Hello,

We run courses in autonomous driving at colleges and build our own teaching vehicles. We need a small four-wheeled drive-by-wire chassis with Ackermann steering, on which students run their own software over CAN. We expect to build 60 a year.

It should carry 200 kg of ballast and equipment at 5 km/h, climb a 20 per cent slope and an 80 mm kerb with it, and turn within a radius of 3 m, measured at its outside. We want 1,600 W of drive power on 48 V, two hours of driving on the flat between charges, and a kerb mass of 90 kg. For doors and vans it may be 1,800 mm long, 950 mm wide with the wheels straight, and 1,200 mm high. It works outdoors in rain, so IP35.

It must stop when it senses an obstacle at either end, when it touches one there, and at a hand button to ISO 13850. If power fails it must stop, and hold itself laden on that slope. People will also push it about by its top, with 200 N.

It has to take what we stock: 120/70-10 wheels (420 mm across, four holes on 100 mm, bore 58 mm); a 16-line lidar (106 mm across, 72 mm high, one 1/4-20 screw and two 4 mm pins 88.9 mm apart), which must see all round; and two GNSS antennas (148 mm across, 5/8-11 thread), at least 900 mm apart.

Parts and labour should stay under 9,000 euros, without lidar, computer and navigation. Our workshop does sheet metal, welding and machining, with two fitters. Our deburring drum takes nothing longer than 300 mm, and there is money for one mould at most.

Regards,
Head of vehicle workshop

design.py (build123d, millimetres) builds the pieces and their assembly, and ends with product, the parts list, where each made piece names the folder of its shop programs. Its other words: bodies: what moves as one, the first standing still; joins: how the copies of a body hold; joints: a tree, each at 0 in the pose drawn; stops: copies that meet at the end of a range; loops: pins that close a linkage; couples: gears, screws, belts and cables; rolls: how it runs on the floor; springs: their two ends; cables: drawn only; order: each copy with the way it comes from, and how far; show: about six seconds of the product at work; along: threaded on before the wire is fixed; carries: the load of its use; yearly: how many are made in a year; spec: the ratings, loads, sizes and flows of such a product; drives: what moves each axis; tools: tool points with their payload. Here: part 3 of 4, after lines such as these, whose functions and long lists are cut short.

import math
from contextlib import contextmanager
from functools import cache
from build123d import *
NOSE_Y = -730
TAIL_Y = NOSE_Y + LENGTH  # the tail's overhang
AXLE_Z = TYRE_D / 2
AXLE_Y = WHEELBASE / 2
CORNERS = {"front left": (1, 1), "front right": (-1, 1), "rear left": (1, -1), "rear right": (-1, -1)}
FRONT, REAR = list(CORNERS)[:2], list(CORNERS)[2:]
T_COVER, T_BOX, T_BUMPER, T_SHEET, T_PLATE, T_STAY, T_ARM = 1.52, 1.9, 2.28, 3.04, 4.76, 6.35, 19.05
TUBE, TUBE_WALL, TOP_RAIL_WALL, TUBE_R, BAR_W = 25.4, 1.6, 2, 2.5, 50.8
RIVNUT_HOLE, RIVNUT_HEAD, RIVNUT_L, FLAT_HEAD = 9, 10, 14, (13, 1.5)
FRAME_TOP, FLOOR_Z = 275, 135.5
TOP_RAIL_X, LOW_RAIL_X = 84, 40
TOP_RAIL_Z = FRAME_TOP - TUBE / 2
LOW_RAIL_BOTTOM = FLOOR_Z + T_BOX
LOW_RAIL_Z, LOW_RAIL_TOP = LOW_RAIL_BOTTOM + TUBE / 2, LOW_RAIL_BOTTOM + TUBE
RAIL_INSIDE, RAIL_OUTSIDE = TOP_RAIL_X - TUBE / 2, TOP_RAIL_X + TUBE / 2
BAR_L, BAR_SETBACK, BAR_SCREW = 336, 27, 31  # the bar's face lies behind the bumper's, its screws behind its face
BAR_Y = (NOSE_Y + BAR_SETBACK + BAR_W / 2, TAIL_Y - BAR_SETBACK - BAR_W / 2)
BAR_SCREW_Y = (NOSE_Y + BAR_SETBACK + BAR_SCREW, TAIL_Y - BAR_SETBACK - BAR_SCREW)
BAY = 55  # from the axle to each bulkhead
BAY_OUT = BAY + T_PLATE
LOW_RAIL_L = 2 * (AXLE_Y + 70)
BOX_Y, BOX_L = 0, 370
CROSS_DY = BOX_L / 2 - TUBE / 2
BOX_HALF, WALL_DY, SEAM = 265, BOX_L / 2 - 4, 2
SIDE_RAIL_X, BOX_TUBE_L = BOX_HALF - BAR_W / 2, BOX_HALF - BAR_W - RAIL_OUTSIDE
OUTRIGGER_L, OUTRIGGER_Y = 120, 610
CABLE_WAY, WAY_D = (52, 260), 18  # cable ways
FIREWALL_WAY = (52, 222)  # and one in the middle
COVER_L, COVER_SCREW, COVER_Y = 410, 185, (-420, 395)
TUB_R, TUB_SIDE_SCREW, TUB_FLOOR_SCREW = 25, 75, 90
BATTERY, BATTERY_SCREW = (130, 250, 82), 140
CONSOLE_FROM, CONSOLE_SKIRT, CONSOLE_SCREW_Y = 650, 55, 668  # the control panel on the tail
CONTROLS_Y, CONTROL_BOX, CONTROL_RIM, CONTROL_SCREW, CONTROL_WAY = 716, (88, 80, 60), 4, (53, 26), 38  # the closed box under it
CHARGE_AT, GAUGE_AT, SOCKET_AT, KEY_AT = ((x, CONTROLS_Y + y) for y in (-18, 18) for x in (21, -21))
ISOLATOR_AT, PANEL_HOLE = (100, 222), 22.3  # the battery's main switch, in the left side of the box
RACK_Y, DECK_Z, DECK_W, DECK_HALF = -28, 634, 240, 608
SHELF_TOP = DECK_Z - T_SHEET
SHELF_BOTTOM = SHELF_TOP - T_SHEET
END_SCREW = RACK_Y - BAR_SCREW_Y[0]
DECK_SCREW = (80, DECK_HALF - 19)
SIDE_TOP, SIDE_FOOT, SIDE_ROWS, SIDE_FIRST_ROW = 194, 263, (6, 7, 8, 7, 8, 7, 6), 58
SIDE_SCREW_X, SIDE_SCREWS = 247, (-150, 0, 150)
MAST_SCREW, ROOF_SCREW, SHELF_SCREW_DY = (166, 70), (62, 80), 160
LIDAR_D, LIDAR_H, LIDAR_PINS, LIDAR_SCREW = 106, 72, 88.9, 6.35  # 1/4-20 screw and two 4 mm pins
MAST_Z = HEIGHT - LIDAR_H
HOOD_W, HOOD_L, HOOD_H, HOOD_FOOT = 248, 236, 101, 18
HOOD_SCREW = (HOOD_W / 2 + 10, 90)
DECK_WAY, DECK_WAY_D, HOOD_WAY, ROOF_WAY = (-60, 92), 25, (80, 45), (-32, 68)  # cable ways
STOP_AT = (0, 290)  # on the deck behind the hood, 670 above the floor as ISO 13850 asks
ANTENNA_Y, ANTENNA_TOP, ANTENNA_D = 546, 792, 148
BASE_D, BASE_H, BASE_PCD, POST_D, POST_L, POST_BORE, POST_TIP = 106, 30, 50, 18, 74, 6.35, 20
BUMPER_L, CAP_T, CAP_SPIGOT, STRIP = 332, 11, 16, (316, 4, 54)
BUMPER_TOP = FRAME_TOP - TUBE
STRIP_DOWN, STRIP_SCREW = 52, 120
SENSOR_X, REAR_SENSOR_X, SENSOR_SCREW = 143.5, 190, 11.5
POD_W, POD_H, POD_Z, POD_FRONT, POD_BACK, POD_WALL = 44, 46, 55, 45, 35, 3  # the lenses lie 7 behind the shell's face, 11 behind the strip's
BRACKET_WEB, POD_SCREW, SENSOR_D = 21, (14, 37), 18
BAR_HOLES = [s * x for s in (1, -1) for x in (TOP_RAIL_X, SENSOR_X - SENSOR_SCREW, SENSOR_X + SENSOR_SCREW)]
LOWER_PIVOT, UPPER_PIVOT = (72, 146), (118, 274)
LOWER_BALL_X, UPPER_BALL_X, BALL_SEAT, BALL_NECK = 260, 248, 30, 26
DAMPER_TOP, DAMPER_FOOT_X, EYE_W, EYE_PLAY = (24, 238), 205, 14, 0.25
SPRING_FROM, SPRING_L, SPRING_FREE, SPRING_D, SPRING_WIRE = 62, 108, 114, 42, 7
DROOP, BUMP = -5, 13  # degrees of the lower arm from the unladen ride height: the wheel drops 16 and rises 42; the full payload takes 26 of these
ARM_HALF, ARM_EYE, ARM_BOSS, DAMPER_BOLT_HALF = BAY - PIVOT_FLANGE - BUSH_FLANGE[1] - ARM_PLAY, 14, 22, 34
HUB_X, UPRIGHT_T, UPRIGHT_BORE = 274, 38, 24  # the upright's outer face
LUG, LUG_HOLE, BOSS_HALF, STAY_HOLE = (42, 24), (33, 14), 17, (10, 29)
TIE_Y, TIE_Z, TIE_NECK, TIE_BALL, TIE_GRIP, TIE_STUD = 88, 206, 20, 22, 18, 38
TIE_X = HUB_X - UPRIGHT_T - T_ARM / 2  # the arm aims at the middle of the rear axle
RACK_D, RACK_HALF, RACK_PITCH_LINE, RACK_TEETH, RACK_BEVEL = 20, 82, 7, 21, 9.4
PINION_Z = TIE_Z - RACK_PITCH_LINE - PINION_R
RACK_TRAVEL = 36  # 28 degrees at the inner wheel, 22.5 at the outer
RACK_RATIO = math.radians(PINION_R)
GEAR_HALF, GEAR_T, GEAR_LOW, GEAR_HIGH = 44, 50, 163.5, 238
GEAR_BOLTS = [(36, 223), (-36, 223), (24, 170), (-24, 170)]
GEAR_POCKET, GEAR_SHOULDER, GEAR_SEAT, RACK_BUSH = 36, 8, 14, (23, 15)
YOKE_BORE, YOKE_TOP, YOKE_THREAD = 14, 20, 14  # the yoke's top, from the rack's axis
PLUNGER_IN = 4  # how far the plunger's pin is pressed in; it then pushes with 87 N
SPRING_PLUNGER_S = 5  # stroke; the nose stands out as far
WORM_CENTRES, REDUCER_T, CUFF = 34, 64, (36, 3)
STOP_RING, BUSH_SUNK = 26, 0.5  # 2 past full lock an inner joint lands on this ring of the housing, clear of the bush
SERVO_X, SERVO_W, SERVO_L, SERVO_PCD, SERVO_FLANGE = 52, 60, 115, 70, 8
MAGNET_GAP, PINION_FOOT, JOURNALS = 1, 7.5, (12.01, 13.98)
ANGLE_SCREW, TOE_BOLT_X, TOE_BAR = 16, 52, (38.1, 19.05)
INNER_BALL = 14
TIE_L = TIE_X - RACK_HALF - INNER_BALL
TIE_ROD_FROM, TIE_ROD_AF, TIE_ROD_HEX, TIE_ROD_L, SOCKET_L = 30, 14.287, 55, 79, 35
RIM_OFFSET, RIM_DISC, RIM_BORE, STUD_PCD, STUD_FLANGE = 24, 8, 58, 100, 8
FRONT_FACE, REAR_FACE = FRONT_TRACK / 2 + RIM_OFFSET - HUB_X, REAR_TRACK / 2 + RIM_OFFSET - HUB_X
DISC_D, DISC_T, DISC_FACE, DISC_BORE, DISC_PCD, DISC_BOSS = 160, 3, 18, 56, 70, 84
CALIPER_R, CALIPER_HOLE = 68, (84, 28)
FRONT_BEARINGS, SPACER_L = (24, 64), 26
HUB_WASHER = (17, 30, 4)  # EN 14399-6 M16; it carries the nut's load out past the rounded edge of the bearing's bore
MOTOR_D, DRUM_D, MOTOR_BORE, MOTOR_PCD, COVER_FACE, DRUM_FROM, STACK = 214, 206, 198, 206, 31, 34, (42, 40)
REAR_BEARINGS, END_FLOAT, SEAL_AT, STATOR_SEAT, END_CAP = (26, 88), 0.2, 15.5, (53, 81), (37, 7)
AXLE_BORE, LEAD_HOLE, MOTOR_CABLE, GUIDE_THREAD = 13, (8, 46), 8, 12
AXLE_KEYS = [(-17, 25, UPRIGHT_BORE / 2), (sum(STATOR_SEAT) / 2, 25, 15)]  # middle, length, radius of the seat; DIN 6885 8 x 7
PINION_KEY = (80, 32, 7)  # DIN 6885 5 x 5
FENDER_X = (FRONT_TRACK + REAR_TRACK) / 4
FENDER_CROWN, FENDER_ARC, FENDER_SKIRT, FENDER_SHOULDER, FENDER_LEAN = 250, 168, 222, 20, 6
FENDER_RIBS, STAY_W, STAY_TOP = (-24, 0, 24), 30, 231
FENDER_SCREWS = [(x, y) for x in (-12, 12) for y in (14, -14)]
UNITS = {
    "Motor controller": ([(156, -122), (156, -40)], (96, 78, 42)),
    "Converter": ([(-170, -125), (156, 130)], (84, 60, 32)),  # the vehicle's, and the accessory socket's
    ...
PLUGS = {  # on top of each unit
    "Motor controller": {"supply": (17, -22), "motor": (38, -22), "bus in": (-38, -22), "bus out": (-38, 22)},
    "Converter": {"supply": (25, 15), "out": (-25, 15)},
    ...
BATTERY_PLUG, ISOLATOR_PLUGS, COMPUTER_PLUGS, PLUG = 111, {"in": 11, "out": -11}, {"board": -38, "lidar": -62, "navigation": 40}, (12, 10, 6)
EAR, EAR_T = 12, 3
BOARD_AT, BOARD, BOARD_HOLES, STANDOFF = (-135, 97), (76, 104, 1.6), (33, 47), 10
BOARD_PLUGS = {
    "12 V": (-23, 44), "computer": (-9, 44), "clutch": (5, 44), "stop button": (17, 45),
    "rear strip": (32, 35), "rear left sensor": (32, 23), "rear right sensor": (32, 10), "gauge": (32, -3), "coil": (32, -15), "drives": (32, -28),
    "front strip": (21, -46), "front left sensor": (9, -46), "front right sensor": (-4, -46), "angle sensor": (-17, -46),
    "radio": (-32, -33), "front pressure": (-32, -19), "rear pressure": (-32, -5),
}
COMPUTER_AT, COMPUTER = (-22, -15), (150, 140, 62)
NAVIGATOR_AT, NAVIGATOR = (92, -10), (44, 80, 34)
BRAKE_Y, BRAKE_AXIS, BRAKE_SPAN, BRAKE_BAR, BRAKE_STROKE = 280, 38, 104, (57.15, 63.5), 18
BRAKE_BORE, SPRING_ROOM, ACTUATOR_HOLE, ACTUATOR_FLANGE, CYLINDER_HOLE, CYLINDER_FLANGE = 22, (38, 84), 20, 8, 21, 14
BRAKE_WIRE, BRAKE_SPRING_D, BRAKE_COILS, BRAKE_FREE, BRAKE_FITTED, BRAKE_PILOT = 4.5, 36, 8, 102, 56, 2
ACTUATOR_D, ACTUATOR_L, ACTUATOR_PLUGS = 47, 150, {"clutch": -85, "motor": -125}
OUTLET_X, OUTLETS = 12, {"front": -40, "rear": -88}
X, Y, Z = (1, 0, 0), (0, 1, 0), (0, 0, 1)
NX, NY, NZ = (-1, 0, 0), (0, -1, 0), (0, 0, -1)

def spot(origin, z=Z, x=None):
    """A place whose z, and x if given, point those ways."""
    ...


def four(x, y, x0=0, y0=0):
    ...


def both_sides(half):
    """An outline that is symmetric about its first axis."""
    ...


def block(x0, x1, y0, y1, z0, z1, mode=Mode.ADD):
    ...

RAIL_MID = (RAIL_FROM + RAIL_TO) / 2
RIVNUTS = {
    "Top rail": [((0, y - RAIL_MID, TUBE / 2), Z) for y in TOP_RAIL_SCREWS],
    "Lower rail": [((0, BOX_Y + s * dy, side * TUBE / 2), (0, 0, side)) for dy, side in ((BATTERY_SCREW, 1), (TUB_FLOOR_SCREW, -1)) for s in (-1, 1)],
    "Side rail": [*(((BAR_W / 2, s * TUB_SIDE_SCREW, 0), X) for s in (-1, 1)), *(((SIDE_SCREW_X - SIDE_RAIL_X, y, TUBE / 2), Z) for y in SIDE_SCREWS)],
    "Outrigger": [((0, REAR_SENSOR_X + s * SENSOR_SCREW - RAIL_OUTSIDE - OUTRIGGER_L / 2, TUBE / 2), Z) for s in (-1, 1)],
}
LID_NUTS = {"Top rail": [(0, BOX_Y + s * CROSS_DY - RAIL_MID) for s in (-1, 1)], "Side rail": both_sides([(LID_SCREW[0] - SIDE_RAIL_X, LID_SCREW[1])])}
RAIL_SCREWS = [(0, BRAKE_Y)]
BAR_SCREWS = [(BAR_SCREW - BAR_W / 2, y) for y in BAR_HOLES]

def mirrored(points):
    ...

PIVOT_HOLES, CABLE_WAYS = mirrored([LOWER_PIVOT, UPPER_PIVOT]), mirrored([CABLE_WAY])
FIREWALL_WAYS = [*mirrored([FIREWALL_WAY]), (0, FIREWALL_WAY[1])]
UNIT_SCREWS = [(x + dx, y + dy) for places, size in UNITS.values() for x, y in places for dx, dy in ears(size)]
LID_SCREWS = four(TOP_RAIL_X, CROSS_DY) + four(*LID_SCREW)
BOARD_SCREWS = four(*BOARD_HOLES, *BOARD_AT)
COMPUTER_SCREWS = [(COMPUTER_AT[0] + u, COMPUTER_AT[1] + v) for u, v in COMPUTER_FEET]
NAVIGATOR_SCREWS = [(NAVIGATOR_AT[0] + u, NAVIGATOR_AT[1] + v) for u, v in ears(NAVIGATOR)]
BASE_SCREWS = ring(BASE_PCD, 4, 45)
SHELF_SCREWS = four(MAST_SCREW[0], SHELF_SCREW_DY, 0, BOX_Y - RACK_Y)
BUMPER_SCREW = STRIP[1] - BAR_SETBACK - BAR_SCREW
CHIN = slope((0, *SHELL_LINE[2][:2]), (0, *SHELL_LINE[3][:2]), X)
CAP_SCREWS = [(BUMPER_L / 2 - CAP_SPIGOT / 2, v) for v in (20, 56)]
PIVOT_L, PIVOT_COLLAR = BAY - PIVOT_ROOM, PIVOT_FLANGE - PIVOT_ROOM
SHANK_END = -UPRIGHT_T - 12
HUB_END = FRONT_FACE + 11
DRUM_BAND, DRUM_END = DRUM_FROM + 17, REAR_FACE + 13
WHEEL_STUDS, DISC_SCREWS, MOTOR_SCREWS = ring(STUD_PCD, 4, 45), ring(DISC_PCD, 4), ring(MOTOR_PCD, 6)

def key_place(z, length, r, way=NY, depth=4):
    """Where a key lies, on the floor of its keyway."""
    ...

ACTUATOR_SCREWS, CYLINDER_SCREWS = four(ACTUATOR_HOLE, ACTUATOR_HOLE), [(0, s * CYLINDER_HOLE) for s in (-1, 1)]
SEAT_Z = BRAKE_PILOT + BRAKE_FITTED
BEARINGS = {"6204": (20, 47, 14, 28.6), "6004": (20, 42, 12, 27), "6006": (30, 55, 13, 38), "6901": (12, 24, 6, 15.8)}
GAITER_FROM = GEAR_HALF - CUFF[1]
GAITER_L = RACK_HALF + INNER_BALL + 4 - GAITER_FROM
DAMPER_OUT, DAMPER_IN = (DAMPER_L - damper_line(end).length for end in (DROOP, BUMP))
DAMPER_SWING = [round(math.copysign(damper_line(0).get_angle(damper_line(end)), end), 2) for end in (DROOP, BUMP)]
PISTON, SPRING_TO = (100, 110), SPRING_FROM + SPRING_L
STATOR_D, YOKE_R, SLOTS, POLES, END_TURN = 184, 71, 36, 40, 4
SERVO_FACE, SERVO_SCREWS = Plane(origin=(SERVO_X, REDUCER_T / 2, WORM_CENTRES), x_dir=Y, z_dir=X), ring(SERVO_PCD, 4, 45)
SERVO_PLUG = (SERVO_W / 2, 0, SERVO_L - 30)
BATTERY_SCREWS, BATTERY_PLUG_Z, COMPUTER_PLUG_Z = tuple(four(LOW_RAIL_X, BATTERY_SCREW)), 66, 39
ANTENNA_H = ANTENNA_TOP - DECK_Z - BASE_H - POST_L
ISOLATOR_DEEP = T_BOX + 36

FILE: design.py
@cache
def make_stop_contacts():
    with BuildPart() as contacts:
        block(-14.75, 14.75, -14.75, 14.75, -19, -13)
        block(-10, 10, -19, 19, -47, -19)
    return contacts.part


# ================================================================ where each copy lies, in the order in which the chassis goes together
AT, BODIES, JOINS, ORDER = {}, {"frame": []}, [], []
BENCHES = [ORDER]


def xyz(v):
    return [round(c, 4) + 0.0 for c in Vector(v)]


def toward(place, way=Z):
    return xyz(Plane(place).from_local_coords(way) - place.position)


def lay(name, places, body="frame"):
    """Places copies of a piece in a body, and gives their names."""
    places = places if isinstance(places, list) else [places]
    first = len(AT.setdefault(name, []))
    AT[name] += places
    copies = [f"{name}-{first + k + 1}" for k in range(len(places))]
    BODIES.setdefault(body, []).extend(copies)
    return copies


def place_of(copy):
    name, number = copy.rsplit("-", 1)
    return AT[name][int(number) - 1]


def step(copies, way, travel, then):
    """The way out of a place: one straight move, and then perhaps others."""
    BENCHES[-1].append({"put": copies, **({"path": [xyz(Vector(way) * travel), *map(xyz, then)]} if then else {"from": xyz(way), "travel": travel})})


def put(name, places, way=Z, travel=30, body="frame", on=None, by="press", then=()):
    """Brings copies in from a way of their own coordinates, joined to the copy named by on."""
    copies, steps = lay(name, places, body), {}
    for copy in copies:
        steps.setdefault(tuple(toward(place_of(copy), way)), []).append(copy)
    for side, those in steps.items():
        step(those, side, travel, then)
    JOINS.extend([copy, on, by] for copy in copies if on)
    return copies if isinstance(places, list) else copies[0]


def put_unit(parts, way=Z, travel=30, then=()):
    """The parts of one bought unit, each as (name, place, body), go in together."""
    copies = [lay(*part)[0] for part in parts]
    step(copies, toward(parts[0][1], way), travel, then)
    return copies


def screws(name, places, body="frame", then=()):
    return put(name, places, Z, float(name.split("x")[-1]) + 2, body, then=then)


def on_face(base, points, z=0, way=Z):
    """Places on a face of a placed piece."""
    return [base * spot((*p, z), way) for p in points]


@contextmanager
def bench(name, way, travel, then=()):
    """What is put inside this block is built aside, and then goes in as one."""
    BENCHES.append([])
    yield
    ORDER.append({"group": name, "steps": BENCHES.pop()})
    step(["@" + name], way, travel, then)


def facing(side, origin):
    """Upright, and turned half round where side is -1."""
    return spot(origin, Z, (side, 0, 0))


def corner(c, at, z=Z, x=X):
    """A place at a wheel: x runs outboard from the centre line, y from the axle toward the vehicle's middle."""
    sx, sy = CORNERS[c]
    flip = lambda v: (sx * v[0], sy * v[1], v[2])
    return spot(flip((at[0], at[1] - AXLE_Y, at[2])), flip(z), flip(x))


def point(c, *at):
    return xyz(corner(c, at).position)


SIDES, ORIGIN = (1, -1), Location()

# ---------------------------------------------------------------- the welded frame
lower_rails = put("Lower rail", [Pos(s * LOW_RAIL_X, 0, LOW_RAIL_Z) for s in SIDES])
bulkheads = put("Bulkhead", [Pos(0, -e * AXLE_Y + s * (BAY + T_PLATE / 2), 0) for e in SIDES for s in SIDES], Z, 40)
firewalls = put("Firewall", [Pos(0, BOX_Y + s * WALL_DY, 0) for s in SIDES], Z, 40)
top_rails = put("Top rail", [Pos(s * TOP_RAIL_X, RAIL_MID, TOP_RAIL_Z) for s in SIDES], Z, 50)
hangers = put("Damper hanger", [Pos(0, -e * AXLE_Y + s * (EYE_W / 2 + EYE_PLAY + T_SHEET / 2), 0) for e in SIDES for s in SIDES], Z, 60)
cross_tubes = put("Cross tube", [spot((0, BOX_Y + s * CROSS_DY, TOP_RAIL_Z), Z, NY) for s in SIDES])
box_tubes = put("Box tube", [spot((k * (RAIL_OUTSIDE + BOX_TUBE_L / 2), BOX_Y + s * CROSS_DY, TOP_RAIL_Z), Z, NY) for k in SIDES for s in SIDES])
side_rails = put("Side rail", [facing(s, (s * SIDE_RAIL_X, BOX_Y, TOP_RAIL_Z)) for s in SIDES])
bars = put("Bumper bar", [spot((0, y, TOP_RAIL_Z), Z, way) for y, way in zip(BAR_Y, (Y, NY))])
outriggers = put("Outrigger", [spot((s * (RAIL_OUTSIDE + OUTRIGGER_L / 2), OUTRIGGER_Y, TOP_RAIL_Z), Z, (0, -s, 0)) for s in SIDES])
JOINS += [[a, b, "weld"] for a, b in [
    *((plate, rail) for plate in bulkheads + firewalls for rail in lower_rails + top_rails),
    *((piece, rail) for piece in hangers + cross_tubes + bars for rail in top_rails),
    *((piece, rail[k]) for k in (0, 1) for piece in box_tubes[2 * k:2 * k + 2] for rail in (top_rails, side_rails)),
    *zip(outriggers, top_rails), *zip(firewalls, cross_tubes)]]
for copies, holes in ((bars, BAR_SCREWS), (lower_rails, RAIL_SCREWS)):
    for copy in copies:
        put("Crush sleeve", on_face(place_of(copy), holes), on=copy, by="weld")  # each weld is dressed flush
for copy in top_rails + side_rails:
    put("Lid nut", on_face(place_of(copy), LID_NUTS[copy[:-2]], TUBE / 2), Z, 21, on=copy, by="crimp")
for copy in lower_rails + top_rails + side_rails + outriggers:
    put("Rivet nut", [place_of(copy) * spot(*at) for at in RIVNUTS[copy[:-2]]], Z, 16, on=copy, by="crimp")
for copies, name, length, ends in ((lower_rails, "Tube plug", LOW_RAIL_L, SIDES), (side_rails, "Bar plug", BOX_L, SIDES), (outriggers, "Tube plug", OUTRIGGER_L, (1,)), (bars, "Bar plug", BAR_L, SIDES)):
    for copy in copies:
        put(name, [place_of(copy) * spot((0, e * length / 2, 0), (0, e, 0), X) for e in ends], Z, 10, on=copy)  # ribs that are wider than the tube hold each plug; it is drawn smooth
for copies, name, t in ((bulkheads, "Bulkhead bushing", T_PLATE), (hangers, "Hanger bushing", T_SHEET)):
    for copy, s in zip(copies, SIDES * 2):
        put(name, [place_of(copy) * spot((x, s * t / 2, z), (0, s, 0)) for x, z in CABLE_WAYS], Z, 9, on=copy, by="snap")
for copy, s in zip(firewalls, SIDES):
    put("Grommet", [place_of(copy) * spot((x, s * T_BOX / 2, z), (0, s, 0)) for x, z in FIREWALL_WAYS], Z, 8, on=copy, by="snap")

# ---------------------------------------------------------------- steering gear and toe bar
GEAR_Y, RACK_AXIS_Y = BAY_OUT - AXLE_Y, TIE_Y - AXLE_Y
gear, shaft, rack_at = Pos(0, GEAR_Y, PINION_Z), spot((0, GEAR_Y, PINION_Z), Y, Z), Pos(0, RACK_AXIS_Y, TIE_Z)
with bench("steering gear", Y, 20, [(260, 0, 0)]):
    housing = put("Steering housing", gear)
    put("Rack bush", [rack_at * spot((s * (GEAR_HALF - BUSH_SUNK - RACK_BUSH[1]), 0, 0), (s, 0, 0)) for s in SIDES], Z, 18, on=housing)
    rack = put("Rack", rack_at, X, 130, "rack")
    with bench("pinion shaft", Y, 55):
        pinion = put("Pinion", shaft, body="pinion")
        holder = put("Magnet holder", shaft, NZ, 6, "pinion", pinion, "glue")
        put("Sensor magnet", shaft * Pos(0, 0, MAGNET_GAP), NZ, 6, "pinion", holder, "glue")
        put("Pinion key", shaft * key_place(*PINION_KEY, X, 3), Z, 8, "pinion", pinion)
        inner, outer = put_unit([(f"Bearing 6901 {r} ring", shaft * Pos(0, 0, GEAR_SHOULDER), body) for r, body in (("inner", "pinion"), ("outer", "frame"))], NZ, 16)
    JOINS += [[inner, pinion, "press"], [outer, housing, "press"]]
    sensor_at = shaft * spot((0, 0, 0), NZ, Y)
    put("Angle sensor", sensor_at, Z, 10)
    screws("Cap screw M3x10", on_face(sensor_at, mirrored([(ANGLE_SCREW, 0)]), 5))
    put("Rack yoke", rack_at, Z, 30)
plunger = rack_at * spot((0, 0, YOKE_TOP + SPRING_PLUNGER_S - PLUNGER_IN), NZ)
put_unit([("Plunger body", plunger, "frame"), ("Plunger pin", plunger * Pos(0, 0, -PLUNGER_IN), "frame")], NZ, 20)
put("Plunger nut", Pos(0, RACK_AXIS_Y, GEAR_HIGH), Z, 25)
reducer = gear * Pos(0, GEAR_T, 0)
servo = reducer * Location(SERVO_FACE)
put_unit([("Steering gearbox", reducer, "frame"), ("Worm wheel", shaft, "pinion")], Y, REDUCER_T + 6, [(0, 0, 130)])
put("Shaft end washer", shaft * Pos(0, 0, GEAR_T + REDUCER_T), Z, 10, "pinion")
screws("Cap screw M6x16", shaft * Pos(0, 0, GEAR_T + REDUCER_T + 3), "pinion")
for x, z in GEAR_BOLTS:
    screws("Cap screw M6x65", spot((x, BAY - AXLE_Y, z), NY), then=[(math.copysign(200, x), 0, 0)])
put("Steering motor", servo, Z, 90)
screws("Cap screw M5x16", on_face(servo, SERVO_SCREWS, SERVO_FLANGE), then=[(130, 0, 0)])
put("Toe bar", facing(-1, (0, -GEAR_Y, TIE_Z)), Y, 20)
screws("Cap screw M6x16", [spot((s * TOE_BOLT_X, AXLE_Y - BAY, TIE_Z), Y) for s in SIDES])

# ---------------------------------------------------------------- the four corners
JOINTS, LOOPS, SPRINGS, STOPS, DRIVES, ROLLING = [], [], [], [], [], []
DAMPER_WAY = (Vector(DAMPER_FOOT_X - DAMPER_TOP[0], 0, LOWER_PIVOT[1] - DAMPER_TOP[1])).normalized()


def bearing(size, place, shaft_body, hub_body, way):
    return put_unit([(f"Bearing {size} inner ring", place, shaft_body), (f"Bearing {size} outer ring", place, hub_body)], way, 25)


def front_hub(c, hub, knuckle, wheel):
    with bench(f"{c} spindle", toward(hub), 55):
        spindle = put("Spindle", hub, body=knuckle)
        put("Axle key", hub * key_place(*AXLE_KEYS[0]), Z, 10, knuckle, spindle)
    with bench(f"{c} hub", toward(hub), 85):
        body = put("Front hub", hub, body=wheel)
        put("Wheel stud", on_face(hub, WHEEL_STUDS, FRONT_FACE - STUD_FLANGE), NZ, 28, wheel, body)
        rings = [bearing("6204", hub * Pos(0, 0, FRONT_BEARINGS[0]), knuckle, wheel, NZ)]
        put("Bearing spacer", hub * Pos(0, 0, FRONT_BEARINGS[1] - SPACER_L), Z, 65, knuckle)
        rings.append(bearing("6204", hub * Pos(0, 0, FRONT_BEARINGS[1]), knuckle, wheel, Z))
        JOINS.extend([outer, body, "press"] for _, outer in rings)
        brake_disc(hub, wheel)
    washer = hub * Pos(0, 0, FRONT_BEARINGS[1] + BEARINGS["6204"][2])
    put("Hub washer", washer, Z, 30, knuckle)
    put("Hub nut", washer * Pos(0, 0, HUB_WASHER[2]), Z, 25, knuckle)
    put("Hub cap", hub * Pos(0, 0, HUB_END), Z, 10, wheel, body, "snap")


def hub_motor(c, hub, knuckle, wheel):
    with bench(f"{c} motor", toward(hub), 55):
        axle = put("Motor axle", hub, body=knuckle)
        put("Stator key", hub * key_place(*AXLE_KEYS[1]), Z, 10, knuckle, axle)  # each key is tapped into a P9 keyway, drawn at its nominal width
        with bench(f"{c} motor cover", toward(hub, NZ), 100):
            cover = put("Motor cover", hub, body=wheel)
            rings = [bearing("6006", hub * Pos(0, 0, REAR_BEARINGS[0]), knuckle, wheel, Z)]
            put("Shaft seal", hub * Pos(0, 0, SEAL_AT), NZ, 10, wheel, cover)
        stator, _ = put_unit([("Stator", hub, knuckle), ("Windings", hub, knuckle)], Z, 65)
        put("Circlip", hub * Pos(0, 0, STATOR_SEAT[1]), Z, 35, knuckle, axle, "snap")
        with bench(f"{c} rotor", toward(hub), 70):
            drum = put("Motor drum", hub, body=wheel)
            put("Wheel stud", on_face(hub, WHEEL_STUDS, REAR_FACE - STUD_FLANGE), NZ, 28, wheel, drum)
            rings.append(bearing("6004", hub * Pos(0, 0, REAR_BEARINGS[1]), knuckle, wheel, NZ))
            magnets = put("Magnet ring", hub, NZ, 55, wheel, drum, "glue")
        JOINS.extend([outer, seat, "press"] for (_, outer), seat in zip(rings, (cover, drum)))
        screws("Button screw M4x12", on_face(hub, MOTOR_SCREWS, COVER_FACE, NZ), wheel)  # the cover's flange is closed on silicone sealant, too thin to draw
        put("End cap", hub * Pos(0, 0, DRUM_END), Z, 10, wheel, drum)
        brake_disc(hub, wheel)
        put("Axle key", hub * key_place(*AXLE_KEYS[0]), Z, 10, knuckle, axle)
        put("Axle seal", hub * Pos(0, 0, SHANK_END), NZ, 12, knuckle, axle)
    DRIVES.append({"joint": wheel, "by": [stator, magnets], "rated": 65, "peak": 125, "speed": 700, "brake": True})


def brake_disc(hub, wheel):
    put("Brake disc", hub * Pos(0, 0, DISC_FACE - DISC_T), NZ, 75, wheel)
    screws("Button screw M6x12", on_face(hub, DISC_SCREWS, DISC_FACE - DISC_T, NZ), wheel)


def wishbone_on(c, name, pivot, ball_x, stud_way, knuckle):
    """An arm with its bushes, sleeves and ball joint; the stud is screwed into the upright."""
    body, at = f"{c} {name.lower()}", corner(c, (pivot[0], 0, pivot[1]))
    with bench(body, [-k for k in stud_way], 20):
        arm = put(name, at, body=body)
        put("Pivot bush", [at * spot((0, s * ARM_HALF, 0), (0, s, 0)) for s in SIDES], Z, 14, body, arm)
        put("Pivot sleeve", [at * spot((0, s * PIVOT_L, 0), (0, -s, 0)) for s in SIDES], NZ, BAY + 2)
        ball = corner(c, (ball_x, 0, pivot[1]), stud_way)
        seat, _ = put_unit([("Ball joint housing", ball, body), ("Ball joint stud", ball, knuckle)], NZ, 55)
        JOINS.append([seat, arm, "press"])
        put("Circlip", ball * spot((0, 0, T_ARM / 2), Z, NY), Z, 40, body, seat, "snap")

def fender_place(c):
    lean = math.radians(FENDER_LEAN)
    return spot(point(c, FENDER_X, 0, AXLE_Z), (0, -math.sin(lean), math.cos(lean)), (CORNERS[c][0], 0, 0))


def damper_bolt(c, name, at, half, body):
    screws(name, corner(c, (at[0], -half, at[1]), NY), body)
    put("Lock nut M8", corner(c, (at[0], half, at[1]), Y), Z, 16, body)


def build_corner(c):
    sx, sy = CORNERS[c]
    lower, upper, knuckle, wheel, tie, tube_, rod = (f"{c} {part}" for part in ("lower arm", "upper arm", "upright", "wheel", "tie rod", "damper", "damper rod"))
    hub, brake = corner(c, (HUB_X, 0, AXLE_Z), X, Z), corner(c, (HUB_X, 0, AXLE_Z), X, NY)
    carrier = "rack" if c in FRONT else "frame"
    inner, outer = corner(c, (RACK_HALF + INNER_BALL, TIE_Y, TIE_Z), X, Y), corner(c, (TIE_X, TIE_Y, TIE_Z), NZ, NX)
    put_unit([("Inner joint housing", inner, carrier), ("Inner joint stud", inner, tie)])
    if c in FRONT:
        cuff = corner(c, (GAITER_FROM, TIE_Y, TIE_Z), X, Y)
        gaiter = put("Rack gaiter", cuff, Z, 105, on=housing)
        # a rubber bellows, which stretches from end to end as a spring does but carries no load
        SPRINGS.append({"copy": gaiter, "from": ["frame", xyz(cuff.position)], "to": ["rack", xyz((cuff * Pos(0, 0, GAITER_L)).position)]})
    put("Jam nut", inner * Pos(0, 0, TIE_ROD_FROM - 5), Z, 22, tie)
    put("Tie rod", inner * Pos(0, 0, TIE_ROD_FROM), Z, 20, tie)
    put("Jam nut", inner * Pos(0, 0, TIE_L - SOCKET_L - 5), Z, 25, tie)
    eye = corner(c, (DAMPER_TOP[0], 0, DAMPER_TOP[1]), tuple(DAMPER_WAY), (-DAMPER_WAY.Z, 0, DAMPER_WAY.X))
    with bench(c, (sx, 0, 0), 200):
        put("Upright", corner(c, (HUB_X, 0, AXLE_Z)), body=knuckle)
        put("Caliper plate", brake, Z, 10, knuckle)
        screws("Button screw M8x20", on_face(brake, both_sides([LUG_HOLE]), T_PLATE), knuckle)
        put("Fender stay", fender_place(c), X, 10, knuckle)
        screws("Button screw M6x16", [corner(c, (HUB_X + T_STAY, y, AXLE_Z + z), X, Z) for y, z in mirrored([STAY_HOLE])], knuckle)
        (front_hub if c in FRONT else hub_motor)(c, hub, knuckle, wheel)
        put("Axle nut", hub * spot((0, 0, -UPRIGHT_T), NZ), Z, 16, knuckle)
        put("Caliper", brake, X, 45, knuckle)
        screws("Cap screw M8x16", on_face(brake, both_sides([CALIPER_HOLE]), 0, NZ), knuckle)
        put("Steering arm", corner(c, (TIE_X, 0, AXLE_Z), Z, Y), X, 30, knuckle)
        screws("Cap screw M8x35", [corner(c, (TIE_X - T_ARM / 2, y, AXLE_Z + z), NX, Z) for y, z in both_sides([LUG_HOLE])], knuckle)
        put_unit([("Tie end socket", outer, tie), ("Tie end stud", outer, knuckle)], NZ, TIE_STUD + 2)
        put("Washer M12", outer * Pos(0, 0, TIE_NECK + TIE_GRIP), Z, 22, knuckle)
        put("Lock nut M12", outer * Pos(0, 0, TIE_NECK + TIE_GRIP + 2.5), Z, 20, knuckle)
        wishbone_on(c, "Lower arm", LOWER_PIVOT, LOWER_BALL_X, Z, knuckle)
        body, piston, spring = put_unit([("Damper body", eye, tube_), ("Damper rod", eye, rod), ("Damper spring", eye * Pos(0, 0, SPRING_FROM), tube_)], NZ, 45)
        damper_bolt(c, "Cap screw M8x80", (DAMPER_FOOT_X, LOWER_PIVOT[1]), DAMPER_BOLT_HALF, lower)
        wishbone_on(c, "Upper arm", UPPER_PIVOT, UPPER_BALL_X, NZ, knuckle)
    for (x, z), s in ((LOWER_PIVOT, -1), (UPPER_PIVOT, 1)):
        put("Pivot bolt", corner(c, (x, s * BAY_OUT, z), (0, s, 0)), Z, 2 * BAY + 25, then=[(0, 0, s * 100)])
        put("Lock nut M8", corner(c, (x, -s * BAY_OUT, z), (0, -s, 0)), Z, 15)
    damper_bolt(c, "Cap screw M8x35", DAMPER_TOP, EYE_W / 2 + EYE_PLAY + T_SHEET, "frame")

    pivot_axis, foot = [0, -sx, 0], point(c, DAMPER_FOOT_X, 0, LOWER_PIVOT[1])
    JOINTS.extend([
        {"name": lower, "type": "hinge", "on": "frame", "moves": lower, "at": point(c, LOWER_PIVOT[0], 0, LOWER_PIVOT[1]), "axis": pivot_axis, "range": [DROOP, BUMP], "holds_by": "load"},
        {"name": f"{c} kingpin", "type": "ball", "on": lower, "moves": knuckle, "at": point(c, LOWER_BALL_X, 0, LOWER_PIVOT[1]), "axis": [0, 0, 1], "range": {"tilt": [-15, 15], "lean": [-15, 15], "turn": [-32, 32]}},
        {"name": upper, "type": "hinge", "on": "frame", "moves": upper, "at": point(c, UPPER_PIVOT[0], 0, UPPER_PIVOT[1]), "axis": pivot_axis},
        {"name": tie, "type": "ball", "on": carrier, "moves": tie, "at": xyz(inner.position), "axis": [sx, 0, 0], "range": [-23, 23]},
        {"name": tube_, "type": "hinge", "on": "frame", "moves": tube_, "at": xyz(eye.position), "axis": pivot_axis, "range": DAMPER_SWING},
        {"name": rod, "type": "slide", "on": tube_, "moves": rod, "at": foot, "axis": toward(eye, NZ), "range": [round(DAMPER_OUT, 2), round(DAMPER_IN, 2)]},
        {"name": wheel, "type": "hinge", "on": knuckle, "moves": wheel, "at": xyz(hub.position), "axis": [1, 0, 0]}])
    LOOPS.extend([
        {"between": [upper, knuckle], "type": "ball", "at": point(c, UPPER_BALL_X, 0, UPPER_PIVOT[1])},
        {"between": [tie, knuckle], "type": "ball", "at": xyz(outer.position)},
        {"between": [rod, lower], "at": foot, "axis": pivot_axis}])
    SPRINGS.append({"copy": spring, "from": [tube_, xyz((eye * Pos(0, 0, SPRING_FROM)).position)], "to": [rod, xyz((eye * Pos(0, 0, SPRING_TO)).position)]})
    STOPS.extend({"joint": lower, "at": end, "between": [body, piston]} for end in (DROOP, BUMP))


for c in CORNERS:
    build_corner(c)

# ---------------------------------------------------------------- the brake unit
brake_at = spot((0, BRAKE_Y, LOW_RAIL_TOP), Z, NY)
pusher, pump = (brake_at * spot((0, -s * BRAKE_SPAN / 2, BRAKE_AXIS), (0, s, 0), Z) for s in SIDES)
with bench("brake unit", X, 320):
    actuator = put_unit([("Brake actuator", pusher, "frame"), ("Brake rod", pusher, "brake rod")])
    brake_spring = put("Brake spring", pusher * Pos(0, 0, BRAKE_PILOT), Z, 60)
    put("Spring seat", pusher, Z, 15, "brake rod")  # a press holds the spring down meanwhile
    put("Brake block", brake_at, Y, 80)
    screws("Cap screw M5x16", on_face(pusher, ACTUATOR_SCREWS, -ACTUATOR_FLANGE, NZ))
    put_unit([("Master cylinder", pump, "frame"), ("Master piston", pump, "brake rod")], NZ, 50)
    screws("Cap screw M6x25", on_face(pump, CYLINDER_SCREWS, -CYLINDER_FLANGE, NZ))
screws("Button screw M6x35", on_face(brake_at, both_sides([(0, LOW_RAIL_X)]), -TUBE, NZ))
SPRINGS.append({"copy": brake_spring, "from": ["frame", xyz((pusher * Pos(0, 0, BRAKE_PILOT)).position)], "to": ["brake rod", xyz((pusher * Pos(0, 0, SEAT_Z)).position)]})

# ---------------------------------------------------------------- the tub with its units from below, then the battery from above
floor, isolator = Pos(0, BOX_Y, LOW_RAIL_BOTTOM), spot((BOX_HALF + T_BOX, BOX_Y + ISOLATOR_AT[0], ISOLATOR_AT[1]), X)
with bench("box", NZ, 150):
    tub = put("Tub", Pos(0, BOX_Y, FLOOR_Z))
    walls = put("Tub wall", [facing(s, (0, BOX_Y + e * WALL_DY, LOW_RAIL_BOTTOM)) for s in SIDES for e in SIDES], Z, 140, on=tub, by="weld")
    put("Clinch stud M4", on_face(floor, UNIT_SCREWS, -T_BOX), NZ, 14, on=tub)
    put("Clinch stud M3", on_face(floor, BOARD_SCREWS, -T_BOX), NZ, 8, on=tub)
    for name, (places, _) in UNITS.items():
        put(name, on_face(floor, places), Z, 140)
    put("Lock nut M4", on_face(floor, UNIT_SCREWS, EAR_T), Z, 10)
    put("Standoff", on_face(floor, BOARD_SCREWS), Z, 8)
    put("Control board", floor * Pos(*BOARD_AT, STANDOFF), Z, 130)
    screws("Button screw M3x6", on_face(floor, BOARD_SCREWS, STANDOFF + BOARD[2]))
    put("Isolator", isolator, NZ, 32, then=[(0, 0, 100)])
    put("Ring nut M22", isolator, Z, 28)
screws("Button screw M6x16", [*on_face(floor, four(LOW_RAIL_X, TUB_FLOOR_SCREW), -T_BOX, NZ),
                              *(spot((s * (BOX_HALF + T_BOX), BOX_Y + e * TUB_SIDE_SCREW, TOP_RAIL_Z), (s, 0, 0)) for s in SIDES for e in SIDES)])
beads = lay("Seam sealant", list(AT["Tub wall"]))  # it also goes where the tub lies against rails and firewalls, too thin to draw
ORDER.append({"put": beads, "in_place": "poured"})
JOINS += [[bead, wall, "glue"] for bead, wall in zip(beads, walls)]
battery = Pos(0, BOX_Y, LOW_RAIL_TOP)
put("Battery", battery, Z, 120)
screws("Button screw M6x16", on_face(battery, BATTERY_SCREWS, EAR_T))

# ---------------------------------------------------------------- bumpers, control panel, range sensors
for end, s, y in (("front", -1, NOSE_Y), ("rear", 1, TAIL_Y)):
    at = facing(s, (0, y - s * STRIP[1], BUMPER_TOP))
    with bench(f"{end} bumper", NZ, 20):
        shell = put("Bumper shell", at)
        put("Clinch nut M6", on_face(at, [(x, BUMPER_SCREW) for x in BAR_HOLES], -T_BUMPER, NZ), Z, 5, on=shell)
        put("Contact strip", at * Pos(0, 0, -STRIP_DOWN), Y, 12)
        put("Lock nut M4", [at * spot((k * STRIP_SCREW, -T_BUMPER, -STRIP_DOWN), NY) for k in SIDES], Z, 10)
        put("Bumper cap left", at, X, 20)
        put("Bumper cap right", at, NX, 20)
        screws("Tapping screw 3.5x13", on_face(at * Location(CHIN), mirrored(CAP_SCREWS), T_BUMPER / 2))
console, controls = Pos(0, 0, FRAME_TOP + T_BOX), Pos(0, CONTROLS_Y, FRAME_TOP)
with bench("control panel", Z, 70):
    panel = put("Console", Pos(0, CONSOLE_FROM, FRAME_TOP))
    put("Key switch", console * Pos(*KEY_AT), Z, 35)
    put("Battery gauge", console * Pos(*GAUGE_AT), Z, 30)
    for name, at in (("Charging socket", CHARGE_AT), ("Accessory socket", SOCKET_AT)):
        put("Socket cap", console * Pos(*at), Z, 10, on=put(name, console * Pos(*at), Z, 25))
    put("Ring nut M22", on_face(console, [KEY_AT, GAUGE_AT], -T_BOX, NZ), Z, 35)
    put("Ring nut M16", on_face(console, [CHARGE_AT, SOCKET_AT], -T_BOX, NZ), Z, 25)
    put("Control gasket", controls, NZ, 35, on=panel, by="glue")
    put("Grommet", controls * spot((0, -CONTROL_BOX[1] / 2, -CONTROL_WAY), NY), Z, 8, on=put("Control box", controls, NZ, 60), by="snap")
    screws("Tapping screw 3.5x13", on_face(controls, four(*CONTROL_SCREW), T_BOX))
screws("Button screw M6x16", on_face(console, mirrored([(TOP_RAIL_X, CONSOLE_SCREW_Y)])))
screws("Button screw M6x35", [Pos(x, BAR_SCREW_Y[1], FRAME_TOP + T_BOX * (abs(x) == TOP_RAIL_X)) for x in BAR_HOLES])
for s, x, y, screw_name in ((-1, SENSOR_X, BAR_SCREW_Y[0], "Button screw M6x35"), (1, REAR_SENSOR_X, OUTRIGGER_Y, "Button screw M6x16")):
    for side in SIDES:
        foot = facing(s, (side * x, y, FRAME_TOP))
        put("Sensor bracket", foot, Z, 20)
        screws(screw_name, on_face(foot, mirrored([(SENSOR_SCREW, 0)]), T_SHEET))
        with bench(f"range sensor {len(AT['Sensor bracket'])}", Z, 20):
            pod = foot * Pos(0, 0, POD_Z)
            put("Sensor pod", pod)
            put("Range sensor", pod * spot((0, POD_FRONT, POD_H / 2 + 1), Y), Z, 45)
            put("Ring nut M18", pod * spot((0, POD_FRONT - POD_WALL, POD_H / 2 + 1), NY), Z, 42)
        screws("Tapping screw 3.5x13", on_face(pod, mirrored([POD_SCREW]), -T_SHEET, NZ))

# ---------------------------------------------------------------- the covers, once the harness is plugged in at the open box and the brakes are bled
lid = Pos(0, BOX_Y, FRAME_TOP + FLAT_HEAD[1])  # nothing passes through the lid; it slides out forward from under the rack
with bench("lid", Z, 20):
    put("Lid gasket", lid, NZ, 10, on=put("Box lid", lid), by="glue")
screws("Button screw M6x16", on_face(lid, LID_SCREWS, T_SHEET))
for cover in put("Bay cover", [Pos(0, y, FRAME_TOP) for y in COVER_Y], Z, 20):
    screws("Button screw M6x20", on_face(place_of(cover), four(TOP_RAIL_X, COVER_SCREW), T_PLATE))

# ---------------------------------------------------------------- the sensor rack; all its feet are screwed down from above, and a ball-ended key lies along the leaning panel
for s, screw_name in ((-1, "Button screw M6x35"), (1, "Button screw M6x16")):
    at = facing(s, (0, RACK_Y, FRAME_TOP))
    with bench(f"end panel {len(AT.get('End panel', [])) + 1}", Z, 120):
        put("Clinch nut M6", on_face(at, mirrored([DECK_SCREW]), SHELF_BOTTOM - FRAME_TOP, NZ), Z, 5, on=put("End panel", at))
    screws(screw_name, on_face(at, mirrored([(TOP_RAIL_X, END_SCREW)]), T_SHEET), then=[(0, 0, 5), (0, -s * 120, 0), (0, 0, 400)])  # over the heads of the bay cover's screws
for s in SIDES:
    at = facing(s, (0, BOX_Y, FRAME_TOP))
    put("Side panel", at, Z, 20)
    screws("Cap screw M6x16", on_face(at, [(SIDE_SCREW_X, y) for y in SIDE_SCREWS], T_SHEET), then=[(-s * 120, 0, 0), (0, 0, 400)])
shelf_at, deck_at, top = (Pos(0, RACK_Y, z) for z in (SHELF_BOTTOM, SHELF_TOP, DECK_Z))
with bench("shelf", Z, 20):
    shelf = put("Shelf", shelf_at)
    put("Clinch nut M6", on_face(deck_at, SHELF_SCREWS), Z, 5, on=shelf)
    put("Clinch nut M4", on_face(shelf_at, COMPUTER_SCREWS + NAVIGATOR_SCREWS + four(*HOOD_SCREW), 0, NZ), Z, 5, on=shelf)
screws("Button screw M6x12", on_face(shelf_at, SHELF_SCREWS, -T_SHEET, NZ))
put("Deck grommet", top * Pos(*DECK_WAY), Z, 12, on=put("Deck", deck_at, Z, 20), by="snap")
screws("Button screw M6x12", on_face(top, four(*DECK_SCREW)))
stop = top * Pos(*STOP_AT)
stop_body, stop_head = put_unit([("Stop button body", stop, "frame"), ("Stop button head", stop, "stop button")], Z, 16)
put("Ring nut M22", stop * spot((0, 0, -T_SHEET), NZ), Z, 15)
put("Stop contacts", stop, NZ, 10)
put("Computer", top * Pos(*COMPUTER_AT), Z, 20)
put("Navigation unit", top * Pos(*NAVIGATOR_AT), Z, 20)
screws("Cap screw M4x12", on_face(top, COMPUTER_SCREWS + NAVIGATOR_SCREWS, EAR_T))
put("Hood grommet", deck_at * spot((-HOOD_W / 2, *HOOD_WAY), NX), Z, 8, on=put("Computer hood", deck_at, Z, 80), by="snap")
screws("Button screw M4x8", on_face(deck_at, four(*HOOD_SCREW), T_COVER))
roof = Pos(0, RACK_Y, MAST_Z)
with bench("mast", Z, 110):
    plate = put("Lidar plate", roof)
    put("Roof grommet", roof * Pos(*ROOF_WAY), Z, 8, on=plate, by="snap")
    for name, s in zip(("Lidar pin", "Diamond pin"), SIDES):  # the diamond's lands stand square to the line between the pins
        put(name, roof * Pos(0, s * LIDAR_PINS / 2, -T_SHEET), Z, 10, on=plate)
    for s in SIDES:
        at = facing(s, (0, RACK_Y, SHELF_TOP))
        with bench(f"mast leg {len(AT.get('Mast leg', [])) + 1}", (s, 0, 0), 60):
            leg = put("Mast leg", at)
            put("Clinch nut M6", on_face(at, both_sides([MAST_SCREW]), T_SHEET), Z, 5, on=leg)
            put("Clinch nut M4", on_face(at, both_sides([ROOF_SCREW]), MAST_Z - SHELF_TOP - 2 * T_SHEET, NZ), Z, 5, on=leg)
    screws("Button screw M4x10", on_face(roof, four(*ROOF_SCREW)))
    put_unit([("Lidar", roof, "frame"), ("Lidar window", roof, "frame")], Z, 10)
    put("Lidar screw", roof * spot((0, 0, -T_SHEET), NZ), Z, 12)
screws("Button screw M6x16", on_face(shelf_at, four(*MAST_SCREW), -T_SHEET, NZ), then=[(0, 0, -30), (0, -350, 0)])
for base in put("Antenna base", on_face(top, [(0, -ANTENNA_Y), (0, ANTENNA_Y)]), Z, 20):
    screws("Cap screw M5x12", on_face(place_of(base), BASE_SCREWS, -T_SHEET, NZ))
    put("Antenna post", place_of(base) * Pos(0, 0, BASE_H), Z, 40)
    put("Antenna", place_of(base) * Pos(0, 0, BASE_H + POST_L), Z, 20)

# ---------------------------------------------------------------- fenders and wheels
for c in CORNERS:
    put("Fender", fender_place(c), Z, 40, f"{c} upright")
    screws("Tapping screw 3.5x16", on_face(fender_place(c), FENDER_SCREWS, STAY_TOP - T_STAY, NZ), f"{c} upright")
    wheel, flange = f"{c} wheel", FRONT_FACE if c in FRONT else REAR_FACE
    at = corner(c, (HUB_X + flange - RIM_OFFSET, 0, AXLE_Z), X, Z)
    rim, tyre = put_unit([("Rim", at, wheel), ("Tyre", at, wheel)], Z, 130)
    put("Wheel nut", on_face(at, WHEEL_STUDS, RIM_OFFSET + RIM_DISC), Z, 16, wheel)
    ROLLING.append([wheel, tyre])

# ================================================================ how it moves
STEER = round(RACK_TRAVEL / RACK_RATIO, 1)
JOINTS[:0] = [
    {"name": "steering", "type": "hinge", "on": "frame", "moves": "pinion", "at": xyz(shaft.position), "axis": [0, 1, 0], "range": [-STEER, STEER]},
    {"name": "rack", "type": "slide", "on": "frame", "moves": "rack", "at": xyz(rack_at.position), "axis": [1, 0, 0], "range": [-RACK_TRAVEL, RACK_TRAVEL]},
    # drawn released; the piston works all four calipers through the hoses; the fluid and the pads' travel are not drawn
    {"name": "brake", "type": "slide", "on": "frame", "moves": "brake rod", "at": xyz(pusher.position), "axis": [1, 0, 0], "range": [0, BRAKE_STROKE]},
    {"name": "stop button", "type": "slide", "on": "frame", "moves": "stop button", "at": xyz(stop.position), "axis": [0, 0, -1], "range": [0, 5], "holds_by": [stop_body, stop_head]}]
DRIVES += [{"joint": "steering", "by": ["Steering motor-1", "Worm wheel-1"], "rated": 32, "peak": 40, "speed": 450},  # 1.27 N m x 40 through a worm of 63 per cent; the driver limits the peak
           {"joint": "brake", "by": actuator, "rated": 1000, "peak": 1500, "speed": 60}]


def sprung(front, rear):
    return {f"{c} lower arm": front if c in FRONT else rear for c in CORNERS}


SHOW = [{"move": {"roll": 700, **sprung(1, 0)}, "seconds": 1.4},
        {"move": {"roll": 1000, "steering": STEER, **sprung(1, 0)}, "seconds": 1},
        {"move": {"roll": 1500, "steering": -STEER, **sprung(1, 0)}, "seconds": 1.5},
        {"move": {"roll": 1700, "steering": 0, **sprung(1, 0)}, "seconds": 0.7},
        {"move": {"roll": 1800, "brake": BRAKE_STROKE, **sprung(8, 3)}, "seconds": 0.6},
        {"move": {"brake": 0, **sprung(0, 0)}, "seconds": 0.8}]

# ================================================================ the harness and the brake hoses
CABLES = []


def cable(d, finish, *path):
    """A cable along straight runs with rounded corners. A point is (x, y, z) on the frame, or (body, point);
    (body, point, next body, radius) is a wide bow that hangs free between two bodies, and is the slack for their movement."""
    path = [p if isinstance(p[0], str) else ("frame", p) for p in path]
    bodies, points, onward, radii = zip(*((p[0], Vector(p[1]), *(p[2:] or (p[0], 4 * d))) for p in path))
    runs = [b - a for a, b in zip(points, points[1:])]
    cuts = [0, *(r * math.tan(math.radians(a.get_angle(b)) / 2) for r, a, b in zip(radii[1:], runs, runs[1:])), 0]
    room = [min(1, 0.98 * run.length / (a + b or 1)) for run, a, b in zip(runs, cuts, cuts[1:])]
    through = [[bodies[0], xyz(points[0]), xyz(runs[0].normalized())]]
    for k in range(1, len(runs)):
        cut = max(1, cuts[k] * min(room[k - 1:k + 1]))
        through += [[body, xyz(points[k] + run.normalized() * s * cut), xyz(run.normalized())] for body, s, run in ((bodies[k], -1, runs[k - 1]), (onward[k], 1, runs[k]))]
    CABLES.append({"d": d, "finish": finish, "through": [*through, [bodies[-1], xyz(points[-1]), xyz(runs[-1].normalized())]]})


def rise(name, plug_name, z, number=0):
    """From a plug straight up to the height at which its cable runs."""
    if name == "Control board":
        at = AT[name][0] * Pos(*BOARD_PLUGS[plug_name], BOARD[2])
    else:
        at = AT[name][number] * Pos(*PLUGS[name][plug_name], (UNITS[name][1] if name in UNITS else NAVIGATOR)[2] + PLUG[2])
    return [tuple(at.position), (at.position.X, at.position.Y, z)]


def drop(*plug_at):
    return rise(*plug_at)[::-1]


def firewall(end, side, dx=0, dz=0):
    """Out of the box through a grommet; end is -1 at the front, and side is 0 for the middle one."""
    x, z = side * FIREWALL_WAY[0] + dx, FIREWALL_WAY[1] + dz
    return [(x, BOX_Y + end * (BOX_L / 2 - 36), z), (x, BOX_Y + end * (BOX_L / 2 + 30), z)]


def backbone(end, side, dx, dz):
    """On from the grommet, and through an axle's bay under its cover."""
    x, z = side * CABLE_WAY[0] + dx, CABLE_WAY[1] + dz
    return [*firewall(end, side, dx, dz + 3), (x, end * (AXLE_Y - 175), z), (x, end * AXLE_Y, z), (x, end * (AXLE_Y + 80), z)]


def to_controls(at, deep, dx, dz):
    """From the rear bay through the control box's grommet, and up to a part of the panel."""
    z, y = FRAME_TOP - CONTROL_WAY + dz, CONTROLS_Y - CONTROL_BOX[1] / 2
    return [(dx, y - 45, z), (dx, y + 10, z), (*at, z - 4), (*at, FRAME_TOP + T_BOX - deep)]


def up_the_rack(dx, dz):
    """Out through the rear firewall, and up the rear edge of the right side panel."""
    y, edge = BOX_Y + BOX_L / 2 + 45, BOX_Y + BOX_L / 2 - 10 + dx
    return [*firewall(1, 0, dx, dz), (-40, y + dx, 195), (18 - SIDE_FOOT, y + dx, 195), (18 - SIDE_FOOT, y + dx - 25, 295), (18 - SIDE_FOOT, edge, 325), (-SIDE_TOP, edge, 560)]


POWER, SIGNAL, HOSE = "orange rubber", "black rubber", "black rubber"
FRONT_PASS, REAR_PASS = BOX_Y - BATTERY[1] / 2 - 22, BOX_Y + BATTERY[1] / 2 + 22  # lanes across the box
BRAKE_PASS = BRAKE_Y - 48  # and one between the box and the brake unit
on_isolator = {name: tuple((isolator * Pos(x, 0, -ISOLATOR_DEEP - PLUG[2])).position) for name, x in ISOLATOR_PLUGS.items()}
on_actuator = {name: tuple((pusher * Pos(0, ACTUATOR_D / 2 + PLUG[2], z)).position) for name, z in ACTUATOR_PLUGS.items()}

# 48 V
x, y, z = BATTERY[0] / 2 + PLUG[2] - 1, BOX_Y + BATTERY_PLUG, LOW_RAIL_TOP + BATTERY_PLUG_Z
cable(11, POWER, (x, y, z), (x + 30, y, z), (190, y, ISOLATOR_AT[1]), on_isolator["in"])
cable(11, POWER, on_isolator["out"], *drop("Fuse block", "battery", ISOLATOR_AT[1]))
cable(6, POWER, *rise("Fuse block", "to contactor", 245), *drop("Contactor", "in", 245))
cable(6, POWER, *rise("Contactor", "out", 245), *drop("Fuse block", "from contactor", 245))
for number, side in enumerate(("left", "right")):
    cable(8, POWER, *rise("Fuse block", side, 240 - 22 * number), *drop("Motor controller", "supply", 240 - 22 * number, number))
cable(6, POWER, *rise("Fuse block", "steering", 238), (112, 0, 238), (112, FRONT_PASS, 238), (-121, FRONT_PASS, 238), *drop("Steering driver", "supply", 238))
cable(4, POWER, *rise("Fuse block", "converter", 196), (232, 41, 196), (232, FRONT_PASS - 20, 196), (-145, FRONT_PASS - 20, 196), *drop("Converter", "supply", 196))
cable(4, POWER, *rise("Fuse block", "accessory", 192), (216, 100, 192), *drop("Converter", "supply", 196, 1))
cable(4, POWER, *rise("Fuse block", "key", 204), (205, REAR_PASS + 12, 204), (-20, REAR_PASS - 10, 229), *backbone(1, -1, -3.5, 3.5), *to_controls(KEY_AT, 32, -3.5, -4))
cable(4, POWER, *rise("Fuse block", "charger", 206), (185, REAR_PASS - 12, 206), *backbone(1, 1, 3.5, 3.5), *to_controls(CHARGE_AT, 16, 3.5, 4))
servo_plug = (servo * Pos(*SERVO_PLUG) * Pos(PLUG[2], 0, 0)).position
cable(7, POWER, *rise("Steering driver", "motor", 226), (-149, FRONT_PASS + 10, 226), *firewall(-1, 0, 0, -4), (servo_plug.X, BOX_Y - BOX_L / 2 - 50, 205), tuple(servo_plug))
x, y, z = on_actuator["motor"]
cable(5, POWER, *rise("Steering driver", "brake", 236), (-110, REAR_PASS - 12, 236), *firewall(1, 0, -7, 0), (-40, BRAKE_PASS - 8, 208), (x, BRAKE_PASS - 8, z), (x, y, z))
for number, c in enumerate(REAR):
    sx, knuckle, hub = CORNERS[c][0], f"{c} upright", corner(c, (HUB_X, 0, AXLE_Z), X, Z)
    in_hub = lambda *at: (knuckle, tuple((hub * Pos(*at)).position))
    x, z = 96 - 10 * number, 215 - 10 * number
    cable(MOTOR_CABLE, POWER, *rise("Motor controller", "motor", 228 - 14 * number, number), (x, -95 + 60 * number, z), (x, REAR_PASS - 20 + 12 * number, z), *firewall(1, sx, 0, -2),
          (sx * 62, BRAKE_Y - 35, 238), (sx * 62, BRAKE_Y + 45, 238), (sx * 150, 372, 238), ("frame", point(c, 160, 0, AXLE_Z), knuckle, 56), in_hub(0, 0, SHANK_END + 20))
    cable(2.5, POWER, in_hub(0, 0, SHANK_END + 20), in_hub(0, 0, LEAD_HOLE[1]), in_hub(0, -45, LEAD_HOLE[1]), in_hub(0, -57, STACK[0] - 2.5), in_hub(0, -YOKE_R - 1, STACK[0] - 2.5))

# 12 V, CAN and signals
cable(4, SIGNAL, *rise("Converter", "out", 198), (-185, 120, 198), *drop("Control board", "12 V", 198))
cable(4, SIGNAL, *rise("Converter", "out", 232, 1), *backbone(1, 1, -3.5, 3.5), *to_controls(SOCKET_AT, 16, 3.5, -4))
cable(3, SIGNAL, *rise("Control board", "coil", 190), (-80, REAR_PASS, 190), (80, REAR_PASS, 190), (100, 90, 218), *drop("Contactor", "coil", 218))
x, y, z = on_actuator["clutch"]
cable(3, SIGNAL, *rise("Control board", "clutch", 214), *firewall(1, 0, -3, -8), (-40, BRAKE_PASS, 214), (x, BRAKE_PASS, z), (x, y, z))
cable(4, SIGNAL, *rise("Control board", "drives", 200), *drop("Steering driver", "bus in", 200))
cable(4, SIGNAL, *rise("Steering driver", "bus out", 198), (-80, -45, 198), (-80, FRONT_PASS, 198), (90, FRONT_PASS - 6, 206), *drop("Motor controller", "bus in", 206))
cable(4, SIGNAL, *rise("Motor controller", "bus out", 206), *drop("Motor controller", "bus in", 206, 1))
cable(3, SIGNAL, *rise("Control board", "radio", 186), *drop("Radio receiver", "board", 186))
cable(2, SIGNAL, *rise("Radio receiver", "aerial", 216), *firewall(-1, -1, -6, -6), (-58, -330, 216))  # the aerial, out of the metal box
for k, (axle, z) in enumerate(OUTLETS.items()):
    x, y, z = (pump * Pos(OUTLET_X, 30, z)).position
    cable(3, SIGNAL, *rise("Control board", f"{axle} pressure", 243), (-100, REAR_PASS - 8, 243), *firewall(1, 0, 7, 6 - 4 * k), (25 + 5 * k, BRAKE_Y - 35, 232), (25 + 5 * k, y + 18, 232), (x, y + 18, z), (x, y, z))
cable(3, SIGNAL, *rise("Control board", "angle sensor", 212), (-150, FRONT_PASS + 10, 212), *backbone(-1, -1, 3.5, -3.5)[:3], (3.5 - CABLE_WAY[0], GEAR_Y - 30, CABLE_WAY[1] - 3.5),
      (0, GEAR_Y - 32, 225), (0, GEAR_Y - 32, PINION_Z), (0, GEAR_Y - 14, PINION_Z))
cable(4, SIGNAL, *rise("Control board", "gauge", 229), (-90, REAR_PASS - 8, 229), *backbone(1, -1, 3.5, 3.5), *to_controls(GAUGE_AT, 26, -3.5, 4))

for end, name, tip, x, y in ((-1, "front", NOSE_Y, SENSOR_X, BAR_SCREW_Y[0]), (1, "rear", TAIL_Y, REAR_SENSOR_X, OUTRIGGER_Y)):
    lane, strip_z, sensor_z = (FRONT_PASS + 12 if end < 0 else REAR_PASS - 12), BUMPER_TOP - STRIP_DOWN, FRAME_TOP + POD_Z + POD_H / 2 + 1
    cable(3, SIGNAL, *rise("Control board", f"{name} strip", 218), (-84, lane, 218), *backbone(end, 1, 3.5, -3.5), (20, end * 590, 190), (0, tip - end * 70, strip_z), (0, tip - end * STRIP[1], strip_z))
    for sx, side in zip(SIDES, ("left", "right")):
        cable(3, SIGNAL, *rise("Control board", f"{name} {side} sensor", 212), (-84, lane, 212), *backbone(end, sx, -3.5, -3.5), (sx * 52, end * 565, 236), (sx * x, y - end * 45, 236),
              (sx * x, y - end * 45, 290), (sx * x, y - end * 14, 310), (sx * x, y - end * 14, sensor_z), (sx * x, y + end * (POD_FRONT - 42), sensor_z))

# up the rack
way_x, way_y = DECK_WAY[0], RACK_Y + DECK_WAY[1]
socket_at = {name: (COMPUTER_AT[0] + x, RACK_Y + COMPUTER_AT[1] + COMPUTER[1] / 2 + PLUG[2], DECK_Z + COMPUTER_PLUG_Z) for name, x in COMPUTER_PLUGS.items()}
cable(6, SIGNAL, *rise("Control board", "computer", 232), *up_the_rack(-2, 7), (12 - SIDE_TOP, way_y + 60, 595), (way_x, way_y - 3, 595), (way_x, way_y - 3, socket_at["board"][2]), socket_at["board"])
x, y, z = stop.position
cable(4, SIGNAL, *rise("Control board", "stop button", 222), *up_the_rack(5, -5), (x - 40, y - 20, z - 72), (x, y, z - 72), (x, y, z - 47))
hood_y, roof_x, roof_y = RACK_Y + HOOD_WAY[0], ROOF_WAY[0], RACK_Y + ROOF_WAY[1]
cable(4, SIGNAL, socket_at["lidar"], (socket_at["lidar"][0], hood_y, socket_at["lidar"][2]), (-105, hood_y, SHELF_TOP + HOOD_WAY[1]), (-163, hood_y, SHELF_TOP + HOOD_WAY[1]), (-76, roof_y, 988),
      (roof_x, roof_y, 988), (roof_x, roof_y, MAST_Z + 8), tuple(roof.position + Vector(ROOF_WAY).normalized() * LIDAR_D / 2 + (0, 0, 8)))
cable(4, SIGNAL, socket_at["navigation"], (socket_at["navigation"][0], 62, socket_at["navigation"][2]), (70, 62, 705), (70, -20, 705), *drop("Navigation unit", "computer", 705))
for end, name in ((-1, "front"), (1, "rear")):
    y, under = RACK_Y + end * ANTENNA_Y, SHELF_BOTTOM - 10
    cable(3, SIGNAL, *rise("Navigation unit", name, 716), (way_x + 5 * end, way_y + 5, 716), (way_x + 5 * end, way_y + 5, under), (way_x, y - end * 150, under), (0, y, under), (0, y, ANTENNA_TOP - ANTENNA_H + POST_TIP + 3))

# Brake hoses, braided under a black sheath: one circuit an axle. The front pair runs through the box in one length, with no joint inside it.
# Each leaves the frame on the upper arm's pivot axis and leaves the arm over its ball joint, each time in a bow, so that neither bump nor lock draws it taut.
for c, (sx, sy) in CORNERS.items():
    upper, knuckle, (px, pz) = f"{c} upper arm", f"{c} upright", UPPER_PIVOT
    x, y, z = (pump * Pos(OUTLET_X, -22, OUTLETS[c.split()[0]])).position
    if c in FRONT:
        lane = FIREWALL_WAY[1] + 3 * sx
        way = [(x, BRAKE_PASS + 4, z), *firewall(1, 1, 9, 3 * sx)[::-1], (78, REAR_PASS - 25, lane - 8), (78, FRONT_PASS + 25, lane - 8), *firewall(-1, 1, 7, 3 * sx), (sx * px, -245, 232), point(c, px, 175, pz)]
    else:
        way = [(x, BRAKE_PASS + 4, z), *([(175, BRAKE_PASS + 4, 235), (175, BRAKE_Y - 10, pz), point(c, px, 150, pz)] if sx > 0 else [(-px, BRAKE_PASS + 8, 238), point(c, px, 175, pz)])]
    cable(4, HOSE, (x, y, z), *way, ("frame", point(c, px, 100, pz), upper, 45), (upper, point(c, 170, 46, pz + 16)), (upper, point(c, UPPER_BALL_X, 22, pz + 18)),
          (upper, point(c, UPPER_BALL_X, -CALIPER_R, pz + 18), knuckle, 60), (knuckle, point(c, HUB_X - 12, -CALIPER_R, AXLE_Z + 5)))
